We wind carbon-fibre tubes and small pressure vessels under contract in our customers' halls, and we build our own equipment for it.
We need a filament winding machine with three spindles and four programmed axes.

1. Volume: 20 machines a year, at a making cost below EUR 75,000 each.
2. It winds three like parts at once, up to 280 mm in diameter. Mandrels weigh up to 150 kg each and are 2.3 to 3.5 m long; the longest must be wound over 2.8 m.
3. Our mandrels have a 50 mm steel stub at one end and a 60-degree centre hole at the other. These stay.
4. The programmed motions are part rotation, travel along the part, in-and-out, and turning of the fibre band. Parts turn at up to 130 rpm; travel along them reaches 1 m/s.
5. Each part takes five tows at up to 14.8 N each, 222 N over all three parts, wetted with resin on the machine. Resin vessels must come out for cleaning without losing the film setting.
6. In work, with doors shut, it fits 6.5 m by 2.5 m of floor and 2.4 m of height. Our lifting gear takes 4 t.
7. Supply is 400 V three-phase with 8 kW available, and air at 6 bar through 8 mm hose.
8. The halls have resin drips and carbon dust. We fence the cell ourselves.
9. Stopping and electrics follow IEC 60204-1. A stop or power cut must never release a mandrel.
10. The maker is a general machine builder with turning, welding, sheet metal work, painting and a milling machine that reaches 1 m in one setting. Its suppliers offer castings, forgings, extrusions, gear cutting, grinding, heat treatment, mouldings, printed plastics, circuit boards and standard machine elements.

**Design reasoning**

**What three loaded mandrels ask**

Half a mandrel's weight, 75 kg or 736 N, rests on each end. On a 60-degree centre this pushes back with 736 × tan 30° = 425 N. With all mass at the rim, three mandrels have 3 × 150 × 0.14² = 8.8 kg m². Fibre drag adds 222 N × 0.14 m = 31 N m. I take 5 m/s² for carriage and cross-feed, so a reversal at 1 m/s lasts 0.4 s.

**Arranging three parts in 2.5 m of depth**

| Choice | Taken | Weighed | Why it loses |
|---|---|---|---|
| Spindles | one above another, 328 mm pitch | side by side | two more pitches add 656 mm: 2.27 m becomes 2.92 m |
| Carriage | hung from a beam | on rails behind the bed | the rails lie under the resin |
| Long travel | rack and pinion | 32 mm ball screw, 3.8 m long | whirls near 300 rpm; a 40 mm lead needs 1500 rpm |
| Spindle drive | one motor, two belts | three motors | two more motors, reducers and drives, against the cost aim |
| Tailstock feed | trapezoidal screw | ball screw with brake | needs power or a brake to hold |

The pitch leaves 48 mm between 280 mm parts. The lowest axis is 545 mm above the floor and the highest 1201 mm.

**A beam that carries the carriage on both sides**

The beam is a 350 × 320 × 12 mm tube, bolted to the headstock's bracket and to a post 4743 mm away. The carriage straddles it on a front and a back rail, so its weight hangs between them. With 220 kg at midspan and I = 244 × 10⁶ mm⁴, it sags 2160 × 4743³ / (48 × 210,000 × 244 × 10⁶) = 0.09 mm.

Under the saddle a ball screw moves the head frame 300 mm. The frame holds three rotating eyes on slotted profiles, so fibre guides can be set along it.

**Motors against their loads**

| Axis | Needed | Available |
|---|---|---|
| Spindles | 31 N m, plus acceleration | 14.3 × 15 × 0.93 = 200 N m, 133 rpm |
| Carriage | 220 kg × 5 = 1.1 kN | 6.4 × 10 / 0.032 × 0.95 = 1.9 kN, 1.0 m/s |
| Cross-feed | 140 kg × 5 = 0.7 kN | 2.4 × 2π / 0.010 × 0.86 = 1.3 kN |
| Eye, each | 74 N × 0.03 m = 2.2 N m, plus acceleration | 1.27 × 15 × 0.79 = 15 N m |
| Tailstock | 280 kg × 1 = 0.3 kN, plus drag | 1.27 × 5 × 2π / 0.006 × 0.3 = 2.0 kN |

The moving masses are estimates. The first spindle belt carries two thirds of the torque: 133 N m / 0.061 m = 2.2 kN. Each 60 mm spindle runs in two taper roller bearings in its own cartridge, which is built and preloaded on the bench.

**Holding the mandrels when the power goes**

A 63 mm cylinder pushes each quill with 3117 mm² × 0.6 MPa = 1.87 kN, four times the 425 N. Pilot check valves trap that air. Together the quills push the tailstock back with 5.6 kN. The Tr30 × 6 screw has a slope of 6 / (π × 27) = 0.07, below the friction of greased bronze on steel, about 0.1, so it holds without power. A block welded behind its fixed bearing takes the thrust.

Check valves can leak, and below 425 / 3117 = 0.14 MPa a mandrel would push its centre back and fall. Each cylinder therefore has a rod lock that springs shut at every stop and when power or air fails. It holds 2.0 kN, 4.7 times the 425 N, and opens only once its cylinder is under pressure again. A quill that a stop catches open would by then have air behind its piston and none in front: freed, it would leap out by up to 100 mm, past its throttle's control, and could crush a hand. Before release the controls must free an open quill with air in front of its piston, and only a clamped one with air behind it.

Without a brake the spindles would coast in a power cut, and an unbalanced mandrel could roll and crush a hand. The spindle motor has a spring-applied brake of 12 to 20 N m. Through the reducer it holds at least 12 × 15 = 180 N m: three mandrels of 150 kg, 4415 N in all, may lie 41 mm out of balance. From full speed it stops them in 8.8 × 13.6 / 180 = 0.7 s at most and takes up 8.8 × 13.6² / 2 = 0.8 kJ; it is bought for 1.2 kJ.

The push acts 673 mm above the screw. Tailstock blocks 200 mm apart therefore see 5.6 × 673 / 200 = 18.8 kN per pair, or 9.4 kN each; I choose size 30 rails for this. A cranked stay reaches a block on the beam's front rail and steadies the top. It also carries a buffer and switch, which keep the carriage off the tailstock wherever that stands.

**Keeping the resin film while the bath is out**

Five tows enter through ceramic eyelets, ride over a drum and pass two grooved combs. Drum and doctor blade are fixed to the head arms. The bath hangs separately on keyholes and thumb screws: it is drawn back, lowered and taken away while the blade stays set.

**Seats longer than the mill**

The mill reaches 1 m, but the beam rails are 4.5 m long. Their seats are welded strips of 900 mm; those on the bed are 800 mm. After welding they are milled length by length, then ground from end to end by a supplier. A 3 mm shoulder locates each of these rails. The three spindle bores lie in one 880 mm plate, which is faced and bored in one setting.

**Pieces and processes at 20 a year**

At this volume no mould or casting pattern pays. Plate, tube and bar carry nearly everything.

| Pieces | Material | Process and what it asks |
|---|---|---|
| Bed, post, beam, stay, mast | S235 tube | sawn, welded; vents in bed tubes and post |
| Headstock, tailstock, bracket | S235 plate | laser-cut, welded; seats machined afterwards |
| Saddle, cheeks | S235 plate | laser-cut, milled on both faces |
| Spindles, quills | 42CrMo4 | turned, ground |
| Cartridges, quill housings | C45 | turned, seats ground |
| Rack; pinion | C45; 42CrMo4 | teeth cut, then hardened |
| Slide plate, eye panel | 6061-T6 | laser-cut, tapped |
| Head frame, pendant frame | 6063-T6 profile | sawn, tapped |
| Bath, combs, rollers | stainless 304 | folded or turned |
| Cabinet, covers | DC01 sheet | laser-cut, folded |
| Pendant corners, desk caps, pinion guard | PA12 | powder printed |

Motors, reducers, guides, screws, chucks, bearings, cylinders, bellows, cable chain, arm joints and switchgear are bought.

**Leads, air and stopping**

Carriage leads climb inside the headstock, run in the beam and trunking, and cross by cable chain. The tailstock's valve cable and air hose follow a guide rope under the bellows. Stop buttons on pendant and cabinet shut the rod locks and call every drive's quick stop; 1.5 s later torque and contactor drop out and the spindle motor's brake grips.

**Building and servicing it**

Weldments are machined and painted first. Bed rails and lead screw go in, then the headstock, which gets its cartridges once it is dowelled. The spindle drive is clocked in on a ground shim and dowelled. Bracket, post and beam follow, then tailstock, carriage and head frame. The pinion mesh is set in slots, then dowelled. Cabinet, pendant and wiring come last. With the coupling guard off, the belt cover lifts away for tensioning; changing the lower belt also means parting the coupling. Each eye comes out forwards as a unit.

**Check against the brief**

1. Volume: met by the processes chosen. Cost: not costed; the single spindle motor, laser-cut plate and standard guides serve it. Before release it must be priced against the EUR 75,000.
2. Parts: 280 mm fits the 328 mm pitch. Mandrels of 2.0 to 3.9 m fit. A 3.5 m mandrel can be wound over about 3.1 m between switches. Met. 150 kg: met on thrust and motor torque; the first belt's rating is open, as told below.
3. Mandrel ends: met by a three-jaw chuck, drawn gripping 50 mm, and a 60-degree live centre.
4. Four axes, 133 rpm and 1.0 m/s: met by gearing.
5. Five tows and removable baths: met in layout; film constancy to be tested. Spools and tension brakes for the 14.8 N aren't in the model yet: the buyer must be asked whether a creel is at hand, or one must be designed, and its floor space added to item 6.
6. Space: 5.77 m over motor and cylinders, 5.97 m with the loose air hose; 2.27 m with the pendant swung out and head drawn back; 2.17 m high. Met. Mass: about 3.0 t estimated, against the 4 t that the lifting gear takes; to be weighed.
7. Supply: motors 7.35 kW at their shafts plus 0.24 kW for controls and cooler, 7.6 kW before losses. All at full rating together could pass 8 kW, so the draw in winding, with the cabinet's cooler running, is to be tested, and the drives' power limited if it is too high. The 230 V drives and power supply also need a neutral: the buyer must confirm one, and its path past the three-pole switchgear has yet to be drawn. Air at 6 bar through 8 mm hose: met; the inlet cock is bored for that hose, and the quills' thrust is reckoned at 6 bar.
8. Dirt: bellows cover the bed rails in front of the tailstock. Behind it they lie open, as do the beam's rails and rack; their wear in carbon dust is to be tested, and covers added if they suffer. This dust conducts and can set 400 V gear on fire, and a filter fan would draw it into the cabinet. A heat exchanger on the roof therefore cools the cabinet in a closed circuit, and a foam plug seals the cable way into the column. With 15 K between cabinet and hall the exchanger carries off 20 × 15 = 300 W, against losses that I estimate at 250 W. The temperature inside, and how fast dust clogs the exchanger's outer side, are to be tested; if the cabinet runs too hot, it needs a larger exchanger.
9. Stopping: provided for; the full stop circuit to be tested. Electrics: a lockable main switch, breakers and earth bonds are drawn; the bonding and insulation tests of IEC 60204-1 are still to be done. Mandrel holding: met by the self-holding screw and the rod locks, 2000 / 425 = 4.7 times the push, even when leakage lets the trapped air sink. That the locks and the spindle motor's brake grip at every stop and power cut, and the locks when air fails, is to be tested with the stop circuit. Freeing an open quill without a leap isn't provided for yet and must be before release.
10. Shop: met; no milled seat exceeds 1 m, the longest being the rack's at 910 mm.

Trade-offs I accept, and what they leave open:
- The spindle motor can peak at 500 N m, but the coupling is rated 325 N m. The drive is limited to that, quick stop included: 8.8 × 13.6 / 325 = 0.37 s. The spindle motor's brake may grip with no more than 325 × 0.93 / 15 = 20 N m, and is bought to that limit. At the same torque the first belt pulls 325 × 2/3 / 0.061 = 3.6 kN. That it bears this isn't shown yet, and if it broke, the upper spindles would lose drive and brake: before release it must be checked against its maker's rating, and widened if it falls short. The model has the 30 mm belt.
- Eye rotation is limited only in software.
- The head frame hangs over 1 m below its slide; sway at the lowest eye is to be tested, and the frame braced if the band wanders.

design.py (build123d, millimetres) builds the pieces and their assembly, and ends with product, the parts list, where each made piece names the folder of its shop programs. Its other words: bodies: what moves as one, the first standing still; joins: how the copies of a body hold; joints: a tree, each at 0 in the pose drawn; stops: copies that meet at the end of a range; loops: pins that close a linkage; couples: gears, screws, belts and cables; cables: drawn only; order: each copy with the way it comes from, and how far; show: about six seconds of the product at work; slings: cloth or cord fast to two bodies; carries: the load of its use; yearly: how many are made in a year; spec: the ratings, loads, sizes and flows of such a product; drives: what moves each axis; tools: tool points with their payload; tolerances: datums, sizes and fits that matter, by piece. Part 1 of 8:

FILE: design.py
"""Three-spindle, four-axis portal filament winder."""
import itertools
import math
from functools import partial
from types import SimpleNamespace as Sizes

from build123d import *


RIGHT, LEFT, BACK, FRONT, UP, DOWN = (1, 0, 0), (-1, 0, 0), (0, 1, 0), (0, -1, 0), (0, 0, 1), (0, 0, -1)


def grid(us, vs):
    return [(u, v) for u in us for v in vs]


def both(*values):
    return [side * v for v in values for side in (-1, 1)]


def row(count, pitch, middle=0):
    return [middle + (k - (count - 1) / 2) * pitch for k in range(count)]


def polar(radius, angle):
    return radius * math.cos(math.radians(angle)), radius * math.sin(math.radians(angle))


def circle(d, count, start=45):
    return [polar(d / 2, start + 360 * k / count) for k in range(count)]


def steps(start, *lands):
    """A stepped contour as (diameter, z) points, from z = start through lands (diameter, z of its end)."""
    starts = [start, *(end for _, end in lands)]
    return [point for (d, end), z in zip(lands, starts) for point in ((d, z), (d, end))]


# ---------------------------------------------------------------- standards
PITCH = {3: 0.5, 4: 0.7, 5: 0.8, 6: 1, 8: 1.25, 10: 1.5, 12: 1.75, 16: 2}  # ISO 261 coarse
CLEAR = {3: 3.4, 4: 4.5, 5: 5.5, 6: 6.6, 8: 9, 10: 11, 12: 13.5}  # ISO 273 medium
LEAD_IN = 0.6  # chamfer of turned edges and bored mouths
SLIP, EASY, TIGHT = 0.04, 0.12, 0.02  # off a shaft that slides in, off a large pilot, and the grip of a bearing seat
BUSH_GRIP, SEAL_GRIP = 0.07, 0.25  # oversize of a quill's bush, and of a seal's rubber jacket
SINK = 2.25  # a countersink for ISO 10642 is so many diameters wide
SETTING = 6  # travel in the slots that set a mesh, a belt or the stay
SHIM, DOWEL_D, DOWEL_L = 3, 8, 30  # a fitting plate, ground to suit at assembly, and the pins that keep an alignment
VENT = 8  # in each closed hollow
KEYS = {55: Sizes(w=6, h=6, deep=3.5, l=22), 50: Sizes(w=14, h=9, deep=5.5, l=32), 40: Sizes(w=12, h=8, deep=5, l=40), 25: Sizes(w=8, h=7, deep=4, l=28),
        14: Sizes(w=5, h=5, deep=3, l=25)}  # DIN 6885 A, by shaft; the hollow 55 takes a small one
RAIL20 = Sizes(size=20, w=20, h=17.5, pitch=60, screw=5, head=9.5, sink=8.5, top=30, gap=4.6, block_w=44, block_l=77.5, holes=grid(both(18), both(16)), deep=6, length=640, kg_m=2.2, grams=300)
RAIL25 = Sizes(size=25, w=23, h=22, pitch=60, screw=6, head=11, sink=9, top=40, gap=5.5, block_w=48, block_l=84, holes=grid(both(17.5), both(17.5)), deep=8, length=4500, kg_m=3.2, grams=510)
RAIL30 = Sizes(size=30, w=28, h=26, pitch=80, screw=8, head=14, sink=12, top=45, gap=6, block_w=60, block_l=97, holes=grid(both(20), both(20)), deep=11, length=2400, kg_m=4.5, grams=880)
SERVO130 = Sizes(frame=130, length=170, flange=12, pilot=110, pilot_l=5, pcd=145, screw=8, shaft=22, shaft_l=50)
BRAKED130 = Sizes(**{**vars(SERVO130), "length": 200})  # the same with a spring-applied brake
SERVO80 = Sizes(frame=80, length=140, flange=8, pilot=70, pilot_l=3, pcd=90, screw=5, shaft=19, shaft_l=35)
SERVO60 = Sizes(frame=60, length=115, flange=7, pilot=50, pilot_l=3, pcd=70, screw=4, shaft=14, shaft_l=30)
PLUG_TOP = 1.1  # a servo's plugs end so many frames from its axis
GEAR150 = Sizes(servo=BRAKED130, frame=150, ring=124, length=105, pilot=110, pilot_l=10, pcd=130, screw=10, neck=50, neck_l=73, shaft=40, shaft_l=118, ratio=15)
GEAR115 = Sizes(servo=SERVO130, frame=115, ring=112, length=105, pilot=80, pilot_l=8, pcd=100, screw=8, neck=32, neck_l=32, shaft=25, shaft_l=67, ratio=10)
GEAR60 = Sizes(servo=SERVO60, frame=60, ring=58, length=85, pilot=40, pilot_l=3, pcd=52, screw=5, neck=17, neck_l=5, shaft=14, shaft_l=35, ratio=5)

# ---------------------------------------------------------------- bed
BED_L, BED_W, FOOT_H, END_T = 5050, 1030, 80, 10
TUBE, TUBE_WALL, TUBE_R, REAR_W = 160, 12, 20, 100
BED_TOP, BED_MID = FOOT_H + TUBE, FOOT_H + TUBE / 2
AXIS_Y, FIRST_Z, STATION = 280, 545, 328  # the plane of the spindles, the lowest one, their pitch
LEVELS = [FIRST_Z + k * STATION for k in range(3)]
TUBE_YS, REAR_Y = (TUBE / 2, 2 * AXIS_Y - TUBE / 2), BED_W - REAR_W / 2
SHORT_TIE, LONG_TIE = 2 * (AXIS_Y - TUBE), BED_W - REAR_W - 2 * AXIS_Y
BED_BOX, REAR_BOX = (TUBE, TUBE, TUBE_WALL, TUBE_R), (REAR_W, TUBE, TUBE_WALL, TUBE_R)
LOW_BOX, SHORT_LOW_XS, LONG_LOW_XS = (120, 60, 6, 10), (1850, 3700), (2530, 3700)
FOOT_BOX, FOOT_L, SPLAY = (180, FOOT_H, 6, 8), 400, 58
FEET = [(6, 62, SPLAY), (200, 960, -SPLAY), (5030, 225, 180 - SPLAY), (5030, 1005, SPLAY - 180), (2530, 230, 90)]  # mouth and heading
LUG_W, LUG_OUT, LUG_T, LUG_CHEEK_T, LUG_X, ANCHOR_HOLE = 90, 75, 12, 8, 2530, 18
STRIP_BAR, STRIP_T, BED_STRIP_W, BEAM_STRIP_W = 15, 12, 50, 40  # a welded flat, and what is left of it under a rail; the rest stands as a datum shoulder
STRIP_RELIEF, BED_STRIPS, BEAM_STRIPS = Sizes(w=3, deep=0.5), 3, 5  # the groove at that shoulder; a seat is butted from lengths that the mill can reach
BED_RAIL_X, BED_RAIL_OFF = 3800, 175
SHELF_X, SHELF_W, SHELF_TOP, SHELF_T, GUSSET_T = (-200, 30), 370, 445, 24.5, 12
GUSSET = [(0, 0), (0, -310), (-165, -25), (-165, 0)]

# ---------------------------------------------------------------- headstock and upper bracket
COL_X, COL_L, COL_W, COL_T, FRAME_T = 142, 216, 540, 15, 10
COL_X0, COL_X1, COL_Y0, COL_Y1 = COL_X - COL_L / 2, COL_X + COL_L / 2, AXIS_Y - COL_W / 2, AXIS_Y + COL_W / 2
PAD_T, PAD_W, BASE_T, BASE_W, FLANGE_L, FLANGE_W, FLANGE_T = 22.5, 160, 24.5, 580, 282, 600, 20
COL_Z0, COL_Z1 = BED_TOP + PAD_T + BASE_T, 1435
COL_H = COL_Z1 - COL_Z0
BOLT_OFF = 126
BASE_BOLTS, LEDGE_BOLTS, PAD_OFF = grid(both(BOLT_OFF), both(205, 245)), grid([0], both(AXIS_Y)), (BASE_W - PAD_W) / 2
BASE_DOWELS = [(BOLT_OFF, -165), (-BOLT_OFF, 165)]
FLANGE_BOLTS = grid(both(BOLT_OFF), both(135, 200, 265)) + grid(both(60), both(286))
COVER_T, COVER_Z, WINDOW_W, WINDOW_Z = 2, (450, 1415), 420, (470, 1375)
COVER_SCREWS = grid(both(235), row(4, 300, sum(COVER_Z) / 2 - COL_Z0))
SEAT_T, SEAT_W, SEAT_L = 20, 220, 880  # the bored plate is one of its own, to fit the mill
NOSE_X = COL_X1 + SEAT_T
WAY_D, WAY_Z, LANE_Y, BASE_WAY = 70, 840, 450, (0, -86)  # cable ways from the cabinet into, up and under the column
BEAM_Y0, BEAM_W, BEAM_Z0, BEAM_H, BEAM_CAP_T = 700, 350, 1630, 320, 8
BEAM_BOX = (BEAM_W, BEAM_H, 12, 20)
BEAM_Y1, BEAM_Z1, BEAM_Y, BEAM_Z = BEAM_Y0 + BEAM_W, BEAM_Z0 + BEAM_H, BEAM_Y0 + BEAM_W / 2, BEAM_Z0 + BEAM_H / 2
HEAD_Z0 = COL_Z1 + 2 * FLANGE_T
HEAD_KNEE, HEAD_H, HEAD_SLOPE, HEAD_BACK, HEAD_THROAT, HEAD_REACH = 210, 437, 245, 505, 190, BEAM_Y0 - FLANGE_T - COL_Y0
HEAD_SIDE = [(0, 0), (HEAD_BACK, 0), (HEAD_BACK, HEAD_THROAT), (HEAD_REACH, HEAD_THROAT), (HEAD_REACH, HEAD_H), (HEAD_SLOPE, HEAD_H), (0, HEAD_KNEE)]
HOOD = Sizes(t=8, r=12, path=[(4, 0), (4, HEAD_KNEE - 2), (HEAD_SLOPE + 2, HEAD_H - 4), (HEAD_REACH, HEAD_H - 4)])
THROAT = Sizes(t=8, r=12, path=[(HEAD_BACK - 10, 0), (HEAD_BACK - 10, HEAD_THROAT + 10), (HEAD_REACH, HEAD_THROAT + 10)])
BEAM_BOLTS = grid(both(BOLT_OFF - 1), row(5, 64))

# ---------------------------------------------------------------- spindles; z runs from the cartridge's seat toward the chuck
TAPER = Sizes(bore=60, od=110, t=23.75, b=22, c=19)  # 30212
CUP_Z = (-73, -2)  # backs of the outer rings
CARTRIDGE_D, CARTRIDGE_Z, CARTRIDGE_FLANGE = 140, (-98, 23), 20
CARTRIDGE = Sizes(outer=steps(CARTRIDGE_Z[0], (CARTRIDGE_D - EASY, 0), (196, CARTRIDGE_FLANGE), (CARTRIDGE_D, CARTRIDGE_Z[1])),
                  inner=steps(CARTRIDGE_Z[0], (TAPER.od - 2 * TIGHT, CUP_Z[0]), (100, CUP_Z[1]), (TAPER.od - 2 * TIGHT, CARTRIDGE_Z[1])))
CARTRIDGE_BOLTS, CAP_SCREWS, CAP_T = circle(170, 6, 30), circle(125, 4), 12
SEAL = Sizes(bore=70, od=90, w=10)  # DIN 3760
CAP = Sizes(outer=steps(-3, (TAPER.od - 0.1, 0), (138, CAP_T)), inner=steps(-3, (102, 0), (SEAL.od, SEAL.w), (76, CAP_T)))
NUT_Z, NUT_T, PULLEY_W, PULLEY_BORE = -112, 11, 40, 50  # KM12 nut
TRACK_Z = (-145, -185)  # middles of the two belts
NOSE_Z, NOSE_SCREWS, TAIL_END, DRIVE_END = 60, circle(82, 6, 0), TRACK_Z[1] - PULLEY_W / 2 + 1, -253
NUT_THREAD = (TRACK_Z[0] + PULLEY_W / 2, -108)  # M60 x 2
JOURNALS = TAPER.bore + TIGHT / 4, TAPER.bore + TIGHT  # k5 under the rear cone, which the nut slides, and m5 under the front one
RELIEF = [(57, NUT_THREAD[1], NUT_THREAD[1] + 5), (TAPER.bore - 1, *CUP_Z)]
SPINDLE_TAIL = [(PULLEY_BORE - SLIP, NUT_THREAD[0]), (TAPER.bore, NUT_THREAD[1] + 1)]
SPINDLE_NOSE = steps(NUT_THREAD[1] + 4, (JOURNALS[0], CUP_Z[0])) + steps(CUP_Z[1], (JOURNALS[1], CUP_Z[1] + TAPER.t), (SEAL.bore, 42), (108, NOSE_Z), (50 - SLIP, 70))
SPINDLE = Sizes(outer=steps(TAIL_END, *SPINDLE_TAIL) + SPINDLE_NOSE, grooves=RELIEF)
DRIVE_SPINDLE = Sizes(outer=steps(DRIVE_END, (40 - SLIP, TAIL_END - 2), *SPINDLE_TAIL) + SPINDLE_NOSE, grooves=RELIEF)
DRIVE_KEY_Z, END_TAP = DRIVE_END + 23, 26
JAW = Sizes(d=80, l=114, gap=24, screws=both(22))  # jaw coupling size 38
SLEEVE = Sizes(outer=steps(NUT_Z, (SEAL.bore, CUP_Z[0] - TAPER.t)), inner=steps(NUT_Z, (TAPER.bore + 0.1, CUP_Z[0] - TAPER.t)))
COLLAR = Sizes(outer=steps(-PULLEY_W / 2, (74, PULLEY_W / 2)), inner=steps(-PULLEY_W / 2, (PULLEY_BORE, PULLEY_W / 2)))
END_WASHER_D, END_WASHER_T = 70, 8
CHUCK_D, CHUCK_L, CHUCK_Z, REGISTER, CHUCK_SCREWS = 200, 75, 80, 165, circle(180, 3, 90)  # back of a K11-200 chuck, GB/T 4346
BACKPLATE = Sizes(outer=steps(NOSE_Z, (CHUCK_D - 2, CHUCK_Z), (REGISTER - SLIP, CHUCK_Z + 4)), inner=steps(NOSE_Z, (50, CHUCK_Z + 4)))
BELT8 = Sizes(pitch=8, w=30, land=0.7, back=1.6, teeth=(48, 48), centres=STATION, wrap=19)  # 1056-8M-30; its roller bends one run by the wrap
IDLER_D, IDLER_L, IDLER_HUB, IDLER_THROW, IDLER_X = 80, 80, 40, 6, NOSE_X + NUT_THREAD[0]  # the eccentric takes up 8 mm of belt
IDLER_REACH = BELT8.teeth[0] * BELT8.pitch / (2 * math.pi) + BELT8.back + IDLER_D / 2
IDLER_OFF = IDLER_REACH / math.cos(math.radians(BELT8.wrap)) - STATION / 2 * math.tan(math.radians(BELT8.wrap))
IDLER_ZS = [z + STATION / 2 for z in LEVELS[:2]]
STUD_L, STUD_SPIGOT = COL_X1 - COL_T - IDLER_X, 20
IDLER_STUD = Sizes(outer=steps(-12, (STUD_SPIGOT - 0.4, 0), (IDLER_HUB, STUD_L)))
STAND_X, STAND_T, STAND_W, STAND_TOP, STAND_FOOT = -60, 20, 200, 120, (135, 260, 12)
STAND_Z = SHELF_TOP + SHIM
STAND_BOLTS, STAND_DOWELS = grid((-100, -25), both(117)), grid([-62], both(117))  # from the upright's left face
ADAPTER_L, ADAPTER_W, ADAPTER_PILOT, ADAPTER_FLANGE, ADAPTER_RELIEF, ADAPTER_SINK, ADAPTER_SCREWS = 65, 140, 100, 15, 18, 12, circle(170, 4)
ADAPTER = Sizes(outer=steps(-ADAPTER_L, (188, 0), (ADAPTER_PILOT - SLIP, 8)), inner=steps(-ADAPTER_L, (GEAR150.pilot, 12 - ADAPTER_L), (88, 8)))
GUARD = Sizes(t=2, r=2, path=[(-120, 1), (-90, 1), (-90, 210), (-74, 226), (74, 226), (90, 210), (90, 1), (120, 1)])  # bevelled corners
GUARD_X, GUARD_L, GUARD_SCREWS = -4, 68, grid(both(108), both(18))

# ---------------------------------------------------------------- post and beam
POST_BOX, POST_X, POST_PAD_T = (150, 250, 10, 16), 4885, 19.5
POST_Y, POST_PLATE, POST_BOLTS = BEAM_Y0 + POST_BOX[1] / 2, (240, 340, 19.5), grid(both(100), (-85, 165))
POST_PLATE_OFF = 30  # the plates stand out further at the back
POST_Z0 = BED_TOP + POST_PAD_T + SHIM + POST_PLATE[2]
POST_L = BEAM_Z0 - POST_PLATE[2] - POST_Z0
BEAM_RAIL_X, BEAM_RAIL_Z, CAR_X = 2570, 1672, 3410
BEAM_PAD = (150, 280, 5)  # on the front, over the post
BLOCK_YS = (BEAM_Y0 - STRIP_T - RAIL25.top, BEAM_Y1 + STRIP_T + RAIL25.top)
MODULE, PINION_TEETH, RACK_TEETH, RACKS, RACK_BAR, BACKLASH = 2, 32, 145, 4, 25, 0.1
RACK_L, RACK_X, RACK_Z, RACK_HOLE_Z = RACK_TEETH * math.pi * MODULE, CAR_X - 160 * math.pi * MODULE, 1755, 9
RACK_HOLES, RACK_XS = row(7, 140), row(RACKS, RACK_L)  # the lengths butt in the middle of a gap
PINION_Z = RACK_Z + RACK_BAR - MODULE + MODULE * PINION_TEETH / 2
PINION = Sizes(outer=steps(0, (45, 11), (MODULE * (PINION_TEETH + 2), 36)), inner=steps(0, (GEAR115.shaft, 36)))
PINION_GUARD = Sizes(r=38, wall=4, deep=46, low=23, foot=6, sleeve=9, screws=grid(both(72), [0]))  # it clears the rack's strip by 3
TRAY = Sizes(t=2, r=3, path=[(-74, 50), (-74, 1), (74, 1), (74, 50)])
TRAY_L, TRAY_SCREWS = 2220, grid(both(59), row(3, 950))
TRAY_XS = row(2, TRAY_L + 1, 2650)
TRUNK, TRUNK_SCREWS = Sizes(w=100, h=60, t=2, span=(-1090, 1170)), grid([0], both(700))  # it covers the cables from the outlet to the chain
CHAIN = Sizes(y=880, w=100, h=60, t=8, pin=20, pitch=66, links=38, radius=79, fixed_x=2790, foot=70, head=45)
CHAIN_Z = BEAM_Z1 + TRAY.t + CHAIN.h / 2
CHAIN_SCREWS = grid([CHAIN.fixed_x - 55], both(25))
OUTLET_X, OUTLET_D = 390, 50
STOP = Sizes(w=60, l=40, h=45, feet=grid(both(18), [20]), high=30)  # stop block
BUFFER, BIG_BUFFER = Sizes(d=30, l=20, stud=8), Sizes(d=50, l=50, stud=10)
BEAM_STOP, STOP_Z = Sizes(w=60, l=60, h=90, feet=[], high=62), 1860
CLEAT = Sizes(leg=40, t=5, l=40, high=25)  # the angle of all cleats and lugs
SENSOR = Sizes(d=12, out=16, back=29, gap=1.5, high=20, feet=grid(both(11), [25]))  # M12 x 1; its target passes across its face
LEAD_WAY, LEAD_WAY_Z = 16, 1865  # for the switches' leads

# ---------------------------------------------------------------- carriage and cross-feed; x from the carriage's middle
CAR_RANGE, CROSS_STROKE = (-2760, 740), 300
TRIP = Sizes(l=80, w=20, h=45, x=70, z=1940, screws=grid(both(25), [0]), early=60)  # the dog trips a switch so far ahead of the buffer
TRIP_XS = [CAR_X + end + TRIP.x + edge for end, edge in zip(CAR_RANGE, both(TRIP.l / 2 - TRIP.early))]
SWITCH_WAYS = [x - 50 for x in TRIP_XS]
CHEEK_L, CHEEK_T, CHEEK_TOPS, BLOCK_OFF, CHEEK_BOLTS = 270, 20, (1710, 1975), 85, both(49, 116)
CHEEK_YS = (BLOCK_YS[0] - CHEEK_T / 2, BLOCK_YS[1] + CHEEK_T / 2)
SADDLE_W, SADDLE_Y, SADDLE_Z, SADDLE_T = 410, (540, 1230), 1600, 20
SADDLE_TOP = SADDLE_Z + SADDLE_T
SKIRT = Sizes(t=2, r=2, path=[(-SADDLE_W / 2 - 1, SADDLE_Y[1] + 10), (-SADDLE_W / 2 - 1, SADDLE_Y[0] - 4), (-0.5, SADDLE_Y[0] - 4)])  # in two halves
SKIRT_Z, SKIRT_H, SKIRT_SCREWS = 1569, 94, row(3, 270, 870)
DRIVE_PLATE, DRIVE_BOLTS, DRIVE_DOWELS = (200, 150, 12), grid(both(82), both(50)), grid(both(82), [-22])
MAST_BOX, MAST_X, MAST_FOOT, MAST_FOOT_Z, MAST_BOLTS = (60, 60, 5, 7), -70, (130, 70, 12), 1935, grid(both(50), both(20))
MAST_Y = BLOCK_YS[1] + CHEEK_T + MAST_FOOT[2] + MAST_BOX[0] / 2
MAST_Z = CHAIN_Z + 2 * CHAIN.radius
MAST = [(MAST_Y, 1900), (MAST_Y, MAST_Z - 95), (MAST_Y - 95, MAST_Z), (CHAIN.y - 80, MAST_Z)]  # centre line (y, z)
MAST_SCREWS, MAST_WAY, CHAIN_END = both(64), 44, CAR_X + MAST_X + MAST_BOX[1] / 2 + CHAIN.head
CROSS_RAIL_Y, CROSS_RAIL_OFF, CROSS_BLOCK_YS = 900, 85, (640, 860)
SUPPORT = Sizes(w=88, h=60, centre=34, fixed=35, free=26, off=35, screw=8, recess=14, recess_deep=8.5, journal=20, journal_l=53, end=17, end_l=25)  # BK20 and BF20
NUT = Sizes(d=40, l=85, flange=62, t=12, flat=48, screws=circle(51, 4))  # DIN 69051
COUPLING_D, COUPLING_L = 40, 56
BALL_Y, BALL_L, BALL_Z, BALL_LEAD = 1117, 500, SADDLE_Z - SUPPORT.centre, 10
CROSS_PLATE, CROSS_PLATE_BOLTS = (136, 12), both(55)
RISER, SLIDE_T = (45, 35, 300), 15
SLIDE_TOP = SADDLE_Z - RAIL20.top - RISER[1]
SLIDE_Z = SLIDE_TOP - SLIDE_T
NUT_BLOCK, NUT_BLOCK_Y, NUT_BLOCK_BOLTS = (80, 60, 40), 700, both(30)
DOG_X, DOG_Y, CAR_BOX, SADDLE_WAY, SADDLE_LEAD_WAY, LOOP_WAY = 155, 750, (60, 1185), (175, 1200), (-175, 1207), 36

# ---------------------------------------------------------------- head frame; heights from an eye's axis
BAR, SLOT, LIP, SLOT_DEEP, CORE, CORE_TAP = 40, 8.2, 4.3, 12.2, 6.8, 24  # 40 series profile, slot 8
FRAME_W, FRAME_Y, FRAME_Z0 = 300, (555, 1030), 400
UPRIGHT_OFF, ARM_OFF, UPRIGHT_L = (FRAME_W - BAR) / 2, (FRAME_W - 3 * BAR) / 2, SLIDE_Z - FRAME_Z0
UPRIGHT_YS = (FRAME_Y[0] + BAR / 2, FRAME_Y[0] + 1.5 * BAR, FRAME_Y[1] - BAR / 2)  # their cores
ARM_Y, ARM_TOP = (560, 1355), -85
ARM_BOLT_ZS = [z + ARM_TOP - drop for z in LEVELS for drop in (BAR / 2, 1.5 * BAR)]
SLOT_WASHER = Sizes(bore=8.4, d=21, t=4)  # DIN 7349; it bridges a profile's slot
SIDE_TIE_Z, CROSS_TIE_Z = 1440, 1490
SIDE_TIE_L, CROSS_TIE_L = FRAME_Y[1] - FRAME_Y[0] - 3 * BAR, FRAME_W - 2 * BAR
PANEL_T, PANEL_H = 10, 1060
PANEL_Y, PANEL_SCREWS = FRAME_Y[0] - PANEL_T, grid(both(UPRIGHT_OFF), row(5, 258, PANEL_H / 2))
BALL = Sizes(bore=60, od=95, w=18)  # 6012
EYE_D, EYE_Z, EYE_SCREWS, EYE_BORE, EYE_FACE = 110, (-62, 8), circle(125, 6, 0), 40, 22
EYE_HOUSING = Sizes(outer=steps(EYE_Z[0], (EYE_D - EASY, 0), (138, EYE_Z[1])),
                    inner=steps(EYE_Z[0], (BALL.od - TIGHT, EYE_Z[0] + BALL.w), (88, EYE_Z[1] - BALL.w), (BALL.od - TIGHT, EYE_Z[1])))
EYE_SEAT, EYE_KEY_Z, EYE_SPAN = 55, -86, (EYE_Z[0] + BALL.w, EYE_Z[1] - BALL.w)  # the pulley's seat and key, and the room between the bearings
EYE_JOURNALS, EYE_RELIEF = (BALL.bore + TIGHT / 4, BALL.bore + TIGHT), (EYE_SPAN[0] + 4, EYE_SPAN[1] - 4)
EYE_SHAFT = Sizes(outer=steps(-101, (EYE_SEAT - SLIP, -69), (EYE_JOURNALS[0], EYE_RELIEF[0])) + steps(EYE_RELIEF[1], (EYE_JOURNALS[1], EYE_Z[1]), (67, 11), (88, EYE_FACE)),
                  inner=steps(-101, (EYE_BORE, EYE_FACE)), grooves=[(57, EYE_Z[0] - 2.15, EYE_Z[0]), (BALL.bore - 1, *EYE_RELIEF)])  # DIN 471 groove
EYE_SPACER = Sizes(outer=steps(EYE_SPAN[0], (67, EYE_SPAN[1])), inner=steps(EYE_SPAN[0], (BALL.bore + 0.1, EYE_SPAN[1])))  # it backs the inner rings
FORK_SCREWS, FORK_DISC_T, FORK_GAP, FORK_T = grid(both(35), both(12)), 8, 40, 5
FORK = [(0, -32), (150, -32), (205, -22), (205, -2), (178, 4), (150, 45), (95, 45), (80, 34), (0, 34)]  # (ahead, up) from the disc
FORK_BARS, FORK_BAR_D, TOWS = [(60, 10), (135, 22), (192, -12)], 20, 5
FORK_BAR = Sizes(outer=steps(0, (FORK_BAR_D, FORK_GAP)), inner=steps(0, (CLEAR[6], FORK_GAP)))
COMB = Sizes(outer=FORK_BAR.outer, inner=FORK_BAR.inner, grooves=[(14, z - 2, z + 2) for z in row(TOWS, 6, FORK_GAP / 2)])
ROLLER_PLAY, ROLLER_SLEEVE, ROLLER_BUSH = 0.5, 10, Sizes(od=12, l=9, flange=18, t=1)  # ISO 3547
ROLLER_ENDS = row(2, FORK_GAP - ROLLER_PLAY - 2 * ROLLER_BUSH.t, FORK_GAP / 2)
ROLLER = Sizes(outer=steps(ROLLER_ENDS[0], (FORK_BAR_D, ROLLER_ENDS[1])), inner=steps(ROLLER_ENDS[0], (ROLLER_BUSH.od, ROLLER_ENDS[1])))
BELT5, EYE_BELT_Z = Sizes(pitch=5, w=15, land=0.6, back=1.2, teeth=(60, 20), centres=81.2, wrap=0), -90  # HTD 375-5M-15
DECK_T, DECK_Y, DECK_SCREWS = 8, (560, 980), grid(both(ARM_OFF), (700, 880))
BRACKET = Sizes(foot=50, high=70, t=6, l=74, slots=grid(both(26), [43]))  # servo bracket
EYE_DROP = -(ARM_TOP + DECK_T + SUPPORT.centre)
EYE_SERVO_X, EYE_SERVO_Y = -math.sqrt(BELT5.centres ** 2 - EYE_DROP ** 2), 661
EYE_GUARD_Y, EYE_GUARD_W, EYE_GUARD_SCREWS = 647.5, 216, grid([665], (0, -55))  # its screws: (back, to the left)
EYE_GUARD = Sizes(t=2, r=2, path=[(557, 60), (EYE_GUARD_Y, 60), (EYE_GUARD_Y, ARM_TOP + DECK_T + 1), (675, ARM_TOP + DECK_T + 1)])
# Each tow comes in through an eyelet, rides over the drum, and passes under one guide comb and over the next to the eye.
GUIDE_YS, GUIDE_HIGH, GUIDE_TOP, PIN_D, PIN_BACK = (915, 960), 74, 90, 12, 12
GUIDE_POST = Sizes(w=27, t=20, sole=12, end=995, bolts=(sum(GUIDE_YS) / 2, 984))
PIN_L = PIN_BACK + ARM_OFF - FORK_GAP / 2
GUIDE_COMB = Sizes(outer=steps(0, (28, FORK_GAP)), inner=FORK_BAR.inner, grooves=COMB.grooves)
EYELET, EYELET_Y, EYELET_XS = Sizes(bore=6, d=10, l=6, flange=13, t=2.5), 1295, row(TOWS, 16)
EYELET_BRACKET = Sizes(t=4, r=4, path=[(-2, GUIDE_TOP), (-2, 2), (55, 2)], screws=(19, 43))  # from the arm's top
DRUM_Y, DRUM_D, DRUM_W, DRUM_SEAT, DRUM_END_T, DRUM_HUB, DRUM_HUB_L, AXLE_D, AXLE_L = 1125, 198, 96, 190, 6, 36, 16, 12, 196
DRUM = Sizes(outer=steps(-DRUM_W / 2, (DRUM_D, DRUM_W / 2)),
             inner=steps(-DRUM_W / 2, (DRUM_SEAT, DRUM_END_T - DRUM_W / 2), (DRUM_SEAT - 4, DRUM_W / 2 - DRUM_END_T), (DRUM_SEAT, DRUM_W / 2)))
DRUM_END = Sizes(outer=steps(-DRUM_END_T, (DRUM_SEAT + 0.09, 0), (DRUM_HUB, DRUM_HUB_L)), inner=steps(-DRUM_END_T, (AXLE_D, DRUM_HUB_L)),
                 grooves=[(DRUM_HUB - 8, DRUM_HUB_L - 5, DRUM_HUB_L - 2)])  # resin drips off at the groove, inside the bath
DRUM_SCREW_Z = 5.5
AXLE = Sizes(outer=steps(-AXLE_L / 2, (AXLE_D - SLIP, AXLE_L / 2)))
PILLOW = Sizes(centre=19, l=71, w=16, base=6, hole=7, feet=grid(both(28), [0]), ring=20, screw_z=9.5)  # KP001
DRUM_Z = ARM_TOP + PILLOW.centre
BATH = Sizes(t=2, r=3, path=[(-130, -14), (-130, -72), (-50, -110), (50, -110), (130, -72), (130, -14)])  # from the arms' top
BATH_W = 2 * ARM_OFF - BAR - 6
# A bath hangs on two keyholes under the arms: it is drawn back, lowered and taken out, while drum and blade stay as they are set
BATH_EAR = Sizes(t=2, r=2, path=[(BATH_W / 2 + BATH.t + 1, -108), (BATH_W / 2 + BATH.t + 1, -2 * BAR - 1), (ARM_OFF + 19, -2 * BAR - 1)], w=90, draw=20)
THUMB = Sizes(d=24, h=15, disc=5, collar=12, l=12)  # DIN 464 M6
DOCTOR = Sizes(t=3, w=36, gap=0.3, screws=120)  # it meters the resin on the drum
DUCT_Z, DUCT_L, DUCT_SCREWS, BOX_Y, BOX_SCREWS = 890, 840, both(300), 855, both(70)

# ---------------------------------------------------------------- tailstock; x from the web's front face
TAIL_X, TAIL_STROKE, QUILL_STROKE = 4790, 2000, 100
TAIL_W, TAIL_T, WEB_T, WEB_H, TAIL_SPAN, TAIL_BASE, TAIL_TOP = 470, 15, 20, 990, (-115, 105), (-150, 180), 1375
TAIL_BASE_Z, TAIL_BASE_T = BED_TOP + STRIP_T + RAIL30.top, 19.5
TAIL_Z0, TAIL_Z1 = TAIL_BASE_Z + TAIL_BASE_T, TAIL_TOP - TAIL_T
TAIL_BLOCKS = grid((-65, 135), both(BED_RAIL_OFF))
TAIL_SCREWS = [(x + u, y + v) for x, y in TAIL_BLOCKS for u, v in RAIL30.holes]
RIB_DROP, RIB_NOSE = 108, -165
LEAD_X, LEAD_L, LEAD_Z, LEAD_D, LEAD_PITCH = 2620, 2180, 200, 30, 6
YOKE, YOKE_X, YOKE_BOLTS = (220, 120, 40), -90, both(60, 92)
YOKE_TOP = TAIL_BASE_Z - SHIM
SCREW_PAD_T, DRIVE_PAD_X, END_PAD_X = 17, (2485, 2700), (4745, 4850)
SCREW_PAD_TOP = LEAD_Z - SUPPORT.centre
TAIL_SERVO_X, TAIL_STOP_Y = LEAD_X - SUPPORT.journal_l - COUPLING_L - 14, 85
TAIL_STOP_XS = (TAIL_X + YOKE_X - TAIL_STROKE - BUFFER.l, TAIL_X + YOKE_X + YOKE[2] + BUFFER.l)
TAIL_TRIP_XS = (TAIL_X + YOKE_X - TAIL_STROKE + 22, TAIL_X + YOKE_X + YOKE[2] - 22)
THRUST, ROPE_XS, ROPE_WAY = (80, 20, 12), (2000, 4825), 12
ROPE_Y = TUBE + CLEAT.high
STAY_BOX, STAY_X, SHOE, SHOE_BLOCK_X = (100, 100, 6, 10), -20, (-175, 40, 120, 12), -125
STAY = [(435, TAIL_TOP), (435, BEAM_RAIL_Z - 150), (585, BEAM_RAIL_Z), (BLOCK_YS[0] - SHIM - SHOE[3], BEAM_RAIL_Z)]  # centre line (y, z)
# A buffer and a switch travel with the stay and end the carriage's stroke wherever the tailstock stands
STAY_STOP, STAY_STOP_Y, STAY_LUG_L, STAY_WAY = Sizes(w=50, l=90, h=50, feet=[], high=25), 638, 110, (60, 155)
STAY_STOP_X, STAY_STOP_Z = SHOE[0] - STAY_STOP.l, SADDLE_TOP + SENSOR.gap + SENSOR.out
STAY_SWITCH_X = STAY_STOP_X - BIG_BUFFER.l + (SADDLE_W - CHEEK_L) / 2 - TRIP.early  # it sees the saddle's edge
QUILL_D, QUILL_Z, QUILL_SEAT, QUILL_NECK, QUILL_FLANGE = 60, (-135, 225), 90, 90, 18  # z toward the headstock
BUSH = Sizes(bore=QUILL_D + 0.06, od=70, l=40, zs=(QUILL_Z[0] + QUILL_STROKE, 100))  # ISO 4379: the E6 bore closes by 0.055 when it is pressed in
QUILL_BOLTS, MOUNT_BOLTS, NIPPLE_Z = circle(116, 4), circle(120, 4, 20), 90
QUILL_SPOT = Sizes(d=140, deep=2)  # the housings' flanges lie on spot faces in one plane
QUILL_HOUSING = Sizes(outer=steps(BUSH.zs[0], (QUILL_SEAT - 0.06, -QUILL_SPOT.deep), (138, QUILL_FLANGE), (QUILL_NECK, 150)),
                      inner=steps(BUSH.zs[0], (BUSH.od, BUSH.zs[0] + BUSH.l), (62, BUSH.zs[1]), (BUSH.od, 150)))
MORSE, MORSE_TAPER = 31.267, 19.254  # Morse 4, DIN 228
QUILL = Sizes(outer=steps(QUILL_Z[0], (QUILL_D - SLIP, QUILL_Z[1])),
              inner=[(0, QUILL_Z[1] - 108), (27.5, QUILL_Z[1] - 108), (27.5, QUILL_Z[1] - (MORSE - 27.5) * MORSE_TAPER), (MORSE, QUILL_Z[1])])
CYLINDER = Sizes(side=75, l=301, cap=40, lock=80, screws=grid(both(28.25), both(28.25)), collar=45, rod=20, out=37, thread_l=32)  # ISO 15552, 63 x 100, with a rod lock in front
FLOAT = Sizes(d=45, l=64, stud=26, nut=8, gap=2)  # the floating joint between rod and quill, and its lock nut
CYLINDER_Z, MOUNT_WALL, MOUNT_FLANGE, MOUNT_TUBE = QUILL_Z[0] - FLOAT.l - FLOAT.nut - FLOAT.gap - CYLINDER.out, 12, 8, Sizes(d=110, bore=100)
MOUNT_L, MOUNT_STUD = -WEB_T - CYLINDER_Z - MOUNT_FLANGE, Sizes(l=250, out=11)
CYLINDER_MOUNT = Sizes(outer=steps(0, (138, MOUNT_FLANGE), (MOUNT_TUBE.bore - 0.6, MOUNT_WALL)), inner=steps(0, (CYLINDER.collar, MOUNT_WALL)))
REED = Sizes(w=6, h=3, l=30, z=-70 - CYLINDER.lock)  # it tells that a quill has run out to its end and found no mandrel
VALVES, VALVE_AT, VALVE_SCREWS, TAIL_WAY = (140, 90, 55), (130, 710), grid([0], both(55)), (-120, -85)
BELLOWS = Sizes(x0=1750, x1=TAIL_X + TAIL_BASE[0], w=516, z0=250, z1=328, bevel=10, pleats=54, crest=3, deep=20, frame=6)  # its 32 wide pleats shut to 380 in all
BELLOWS_FEET, BELLOWS_SCREWS, BELLOWS_STRIP = (205, 230), grid(both(127, 177, 227), [311]), (474, 16, 5)
CLEAT_OFF = 195

# ---------------------------------------------------------------- pendant
WALL_JOINT, WALL_JOINT_Z, WALL_SCREWS = (92, -45), 1576, grid(both(38), both(26))
ARM_REACH, ARM_HEADING, ARM_Z, ARM_BOX, SOCKET, ELBOW_IN, ELBOW_OUT = 232, -36, 1900, (60, 45, 3, 8), (70, 55, 12), 36, 76
ARM_PIN, ARM_PIN_HOLE = 20, 5.2  # a socket's two screws lie so far from its mouth
PENDANT_AT = tuple(a + b for a, b in zip(WALL_JOINT, polar(ARM_REACH, ARM_HEADING)))
PENDANT_W, PENDANT_H, PENDANT_D, PENDANT_Z, RIM, RIM_WEB = 360, 460, 160, 1252, 32, 50  # the opening, and the frame round it
PENDANT_TOP = PENDANT_Z + PENDANT_H / 2 + RIM
SWING_Z, SWIVEL_Z, SOCKET_FLOOR, SOCKET_H = 1608, PENDANT_TOP + 20, 20, 66
SWING_RANGE, SWIVEL_RANGE, SWIVEL_SCREWS = (-70, 5), (-20, 45), grid(both(22), both(RIM_WEB))
FACIA_T, FACIA_Z, RIM_WAY, RIM_PANEL = 3, 72, 30, Sizes(w=80, deep=1.5)
SCREEN, SCREEN_Y, SCREEN_STUDS = (300, 250), 75, grid(both(141), both(100))
KEYBOARD, KEYBOARD_Y, KEYBOARD_STUDS = (222, 88), -109, grid(both(103), [0])
BUTTONS, BUTTON_HOLE, BUTTON_L = grid(row(7, 45), [-192]), 22.5, 42  # IEC 60947-5-1
HANDLE = Sizes(d=18, span=400, out=50, r=23, tap=15)
DESK = Sizes(t=4, r=5, path=[(-65, -2), (270, -2), (270, -32)])
DESK_W, DESK_SCREWS, DESK_CAP_SCREWS, DESK_CAP_W = 372, grid(both(RIM_WEB), both(140)), (110, 235), 14
BACK_SCREWS = grid(both((PENDANT_W + RIM) / 2 - 6), both((PENDANT_H + RIM) / 2 - 6))

# ---------------------------------------------------------------- cabinet and air set
CAB_W, CAB_H, CAB_D, CAB_T, CAB_X, CAB_Z = 630, 670, 232, 2, 255, 638  # its back lies at CAB_X
CAB_Y = COL_Y1 + CAB_W / 2
LIP_AT, LIP_TOP, LIP_L = (CAB_W / 2 - 33, CAB_H / 2 - 13), CAB_D + 12, CAB_W - 60  # a lip round the opening bears on the seal, and keeps the shut door from lifting off
SHELL_SIDE = [(CAB_W / 2 - 1, 1), (CAB_W / 2 - 1, CAB_D - 1), (LIP_AT[0], CAB_D - 1), (LIP_AT[0], LIP_TOP)]
SHELL = Sizes(t=CAB_T, r=2, path=[(-x, z) for x, z in SHELL_SIDE[::-1]] + SHELL_SIDE)
CABINET_LIP = Sizes(t=CAB_T, r=2, path=[(LIP_AT[1], LIP_TOP), (LIP_AT[1], CAB_D - 1), (CAB_H / 2, CAB_D - 1)])
GASKET = Sizes(w=14, t=6)  # the lip sinks a third into it
DOOR_FACE = CAB_D + 18
DOOR = Sizes(t=CAB_T, r=2, path=[(1 - CAB_W / 2, CAB_D), (1 - CAB_W / 2, DOOR_FACE - 1), (CAB_W / 2 - 1, DOOR_FACE - 1), (CAB_W / 2 - 1, CAB_D)])
DOOR_BUTTONS, METER_AT, METER = grid((-140, 90), (62, -78)), (-95, 217), (92, 45)  # seen from the door's side
HINGE_D, HINGE_YS = 14, both(220)
DOOR_HEEL = Vector(HINGE_D / 2 + 2 * CAB_T, DOOR_FACE - CAB_D - 2 * CAB_T)  # from the hinge to the middle of the bend that meets the cabinet's side
DOOR_SWING = round(360 - math.degrees(math.acos((HINGE_D / 2 - 2 * CAB_T) / DOOR_HEEL.length) + math.atan2(DOOR_HEEL.Y, DOOR_HEEL.X)), 1)
CAM_LOCK_D = 19  # barrel's thread
CAM_LOCK_FLAT = 16  # barrel across its two flats
CAM_LOCK_L = 20  # barrel length under the head
CAM_LOCK_HEAD = 23  # head diameter
CAM_LOCK_HEADH = 2.5  # head height
CAM_LOCK_PLUG = 13  # plug diameter
CAM_LOCK_AF = 22  # nut across flats
CAM_LOCK_NUT = 3  # nut thickness
CAM_LOCK_DOOR = 2  # door thickness that the nut is drawn for
CAM_LOCK_CAM = 45  # cam length from the plug's axis
CAM_LOCK_CAMW = 16  # cam width
CAM_LOCK_CAMT = 2  # cam thickness
CAM_LOCK_OFFSET = 0  # cam's tip stands back from its root by; turned over, it stands forward
CAM_LOCK_SCREW = 8  # cam screw's head, across flats
CAM_LOCK_KEYW = 7.5  # key blade width
CAM_LOCK_KEYL = 16  # key blade length in the plug
LOCK_AT, LOCK_PLAY = (CAB_W / 2 - 67, -10), 0.2
COOLER = Sizes(size=(500, 200, 250), cut=(360, 150), w=115, screws=grid(both(225), both(85)))  # on the roof; w is its middle from the cabinet's back
WAY_CABLES = {10: [(23, 2)], 9: [(4, 10)], 7: [(4, 2), (-4, 10), (-4, 2), (-4, -6), (-4, -14), (4, -14)], 6: [(12, 10), (12, 2), (-12, 10), (-12, 2), (-12, -6), (-12, -14)],
              5: [(4, -6), (12, -6), (23, -7)], 4: [(-18, -1), (-18, 5), (12, -14), (20, -14)]}  # by diameter, (across, up) from the middle of the way into the column
RING_TERMINAL_BARE_HOLE = 6.4  # hole in the palm
RING_TERMINAL_BARE_B = 10  # palm width
RING_TERMINAL_BARE_T = 1.7  # palm thickness
RING_TERMINAL_BARE_L = 23  # length overall
RING_TERMINAL_BARE_TUBE = 5.5  # tube diameter
RING_TERMINAL_BARE_INNER = 3.8  # tube bore
RING_TERMINAL_BARE_BARREL = 8  # tube length for the crimp
GREASE_NIPPLE_D = 6  # thread, major diameter
GREASE_NIPPLE_DEEP = 5.5  # length of the thread
GREASE_NIPPLE_AF = 7  # hexagon, across flats
GREASE_NIPPLE_BODY = 3  # height of the hexagon
GREASE_NIPPLE_ANGLE = 0  # the head's lean from the thread's axis
GREASE_NIPPLE_Z = 3  # height at which the head's axis leaves the thread's
GREASE_NIPPLE_OUT = 0  # along the head's axis to its foot
GREASE_NIPPLE_HEAD = 6.5  # diameter of the head's bead, which the coupler grips
FRAME_EARTH, DOOR_EARTH, SADDLE_EARTH, SLIDE_EARTH, EARTH_D = (-200, 120), (-200, -100), (-60, 1162), (100, 720), 4.8  # wires of 6 mm2
LUG_END = (RING_TERMINAL_BARE_L - RING_TERMINAL_BARE_B / 2, 0, RING_TERMINAL_BARE_TUBE / 2)
CAB_BOLTS = grid(both(310), (70, 170))  # (up, from the back)
CHASSIS_TOP = 22
CHASSIS = Sizes(t=4, r=4, path=[(-285, CAB_T), (-285, CHASSIS_TOP - 2), (285, CHASSIS_TOP - 2), (285, CAB_T)])
BIG_DRIVE, SMALL_DRIVE, SUPPLY, FILTER, SWITCHGEAR = (85, 180, 170), (45, 160, 140), (60, 125, 110), (55, 125, 80), (45, 85, 80)
BIG_DRIVES, SMALL_DRIVES = grid(row(2, 100, -175), [170]), grid(row(5, 58, 75), [170])
SUPPLY_AT, FILTER_AT, BREAKER_AT, CONTACTOR_AT, RELAY_AT = (20, -90), (-170, -90), (-235, -90), (-105, -90), (-45, -90)
ONE_POLE, EARTH_BAR, CONTROL_BREAKER_AT, DRIVE_BREAKER_AT, MONITOR_AT, EARTH_AT = (18, 85, 80), (20, 70, 25), (20, -240), (60, -240), (120, -240), (-160, -240)
BOARD, BOARD_AT, BOARD_HOLES, STANDOFF = (170, 90, 1.6), (150, -110), grid(row(3, 80), both(40)), 10
BOARD_PLUGS = Sizes(supply=(-60, -40), interlock=(-30, -40), inputs=(26, -40), outputs=(61, -40), switches=(-40, 40), valves=(40, 40))
GLANDS, TERMINALS, TERMINALS_AT = grid(row(3, 40, -235), [70]), (50, 125, 110), (250, 40)
PLUG_X, PLUG_D = 900, 70
MAIN_AT, MAIN_THROW, MAIN_SQUARE = (-CAB_W / 2, -10, 70), 90, 5.5  # main switch on the far side, at a height to IEC 60204-1
FRL_AT, FRL_SCREWS, REGULATOR_AT, REGULATOR_SCREWS, AIR_OUT = (155, 500), grid(both(10), [42]), (143, 645), grid(both(32), [35]), 40
ELBOW_OFF, ELBOW_L, G14, G18 = 14, 24, 13.16, 9.73  # ISO 228 G1/4 and G1/8
HOSE_LOOP = [(170, -16, 578), (122, 3, 545), (78, 3, 468), (10, 0, 419), (-68, 40, 374), (-142, 130, 310), (-160, 330, 223), (-208, 600, 103), (-328, 890, 5), (-560, 925, 5),
             (-630, 975, 5), (-570, 1000, 5), (-500, 960, 5), (-354, 922, 14), (-207, 920, 51), (-50, 880, 62), (200, 500, 45), (420, 360, 55)]
MOTOR_LOOP = [(-254, 650, 365), (-150, 760, 250), (-60, 1060, 215)]


# ================================================================ features
FLOOR = (Align.CENTER, Align.CENTER, Align.MIN)
CUT = Mode.SUBTRACT


def at(x, y, z, up=UP, along=None):
    """A place whose z axis points up and whose x axis points along."""
    return Location(Plane((x, y, z), x_dir=along or (BACK if up in (LEFT, RIGHT) else RIGHT), z_dir=up))


def outline(points, plane=Plane.XY):
    with BuildSketch(plane) as sketch:
        turn = sum(a[0] * b[1] - b[0] * a[1] for a, b in zip(points, [*points[1:], points[0]]))
        Polygon(*(points if turn > 0 else points[::-1]), align=None)
    return sketch.sketch


def rectangle(x0, x1, y0, y1, radius=0, z=0):
    with BuildSketch(Plane.XY.offset(z)) as sketch:
        with Locations(((x0 + x1) / 2, (y0 + y1) / 2)):
            Rectangle(x1 - x0, y1 - y0)
        if radius:
            fillet(sketch.vertices(), radius)
    return sketch.sketch


def pad(x0, x1, y0, y1, z0, z1, radius=0, mode=Mode.ADD):
    extrude(rectangle(x0, x1, y0, y1, radius, z0), amount=z1 - z0, mode=mode)


def boss(d, z0, z1, points=((0, 0),), face=Location(), mode=Mode.ADD):
    with Locations(*[face * Pos(u, v, z0) for u, v in points]):
        Cylinder(d / 2, z1 - z0, align=FLOOR, mode=mode)


def holes(d, points, depth, face=None):
    """Holes from a face inward; without a face, through a plate of that depth which lies on z = 0."""
    boss(d, -depth, 0, points, Pos(0, 0, depth) if face is None else face, CUT)


def tapped(d, points, depth, face, pitch=None):
    """Blind tapped holes: the thread, three pitches of core hole, and the drill's point."""
    pitch = pitch or PITCH[d]
    core, bottom = round(d - pitch + 0.01, 1), depth + 3 * pitch
    holes(d, points, depth, face)
    holes(core, points, bottom, face)
    with Locations(*[face * Pos(u, v, -bottom) * Rot(180, 0, 0) for u, v in points]):
        Cone(core / 2, 0, 0.3 * core, align=FLOOR, mode=CUT)


def countersunk(d, points, z):
    with Locations(*[(u, v, z) for u, v in points]):
        CounterSinkHole(CLEAR[d] / 2, SINK * d / 2, counter_sink_angle=90)


def bored(d, points, t):
    """Bores through a plate, with a lead-in at the upper mouth."""
    with Locations(*[(u, v, t) for u, v in points]):
        CounterSinkHole(d / 2, d / 2 + LEAD_IN, depth=t, counter_sink_angle=90)


def slots(d, travel, points, t, rotation=0, plane=Plane.XY):
    with BuildSketch(plane) as sketch:
        with Locations(*points):
            SlotCenterToCenter(travel, d, rotation=rotation)
    extrude(sketch.sketch, amount=t, mode=CUT)


def key_outline(shaft, z):
    key = KEYS[shaft]
    with BuildSketch(Plane.YZ.offset(shaft / 2 - key.deep)) as sketch:
        with Locations((0, z)):
            SlotOverall(key.l, key.w, rotation=90)
    return sketch.sketch


def key_seat(shaft, z):
    extrude(key_outline(shaft, z), amount=KEYS[shaft].h, mode=CUT)


def keyway_reach(shaft):
    return shaft / 2 - KEYS[shaft].deep + KEYS[shaft].h + 0.3


def keyway(shaft, z0, z1):
    pad(0, keyway_reach(shaft), *both(KEYS[shaft].w / 2), z0, z1, mode=CUT)


def half_section(piece):
    """The (radius, z) outline of a turned piece, with a lead-in on each outer corner."""
    inner = getattr(piece, "inner", [(0, piece.outer[-1][1])])
    points = [Vector(d / 2, z) for d, z in piece.outer + inner[::-1]]
    if inner[0][0] == 0:
        points.append(Vector(0, piece.outer[0][1]))
    section = []
    for before, here, after in zip(points[-1:] + points, points, points[1:] + points[:1]):
        come, go = here - before, after - here
        sharp = come.normalized().cross(go.normalized()).Z > 0.9 and here.X > 0
        section += [here - come.normalized() * LEAD_IN, here + go.normalized() * LEAD_IN] if sharp else [here]
    return [(p.X, p.Y) for p in section]


def turned(piece):
    revolve(outline(half_section(piece), Plane.XZ), Axis.Z)
    for d, z0, z1 in getattr(piece, "grooves", []):
        revolve(outline([(d / 2, z0), (d, z0), (d, z1), (d / 2, z1)], Plane.XZ), Axis.Z, mode=CUT)


def spun(*points, mode=Mode.ADD):
    """A body of revolution through (diameter, z) points."""
    revolve(outline([(d / 2, z) for d, z in points], Plane.XZ), Axis.Z, mode=mode)
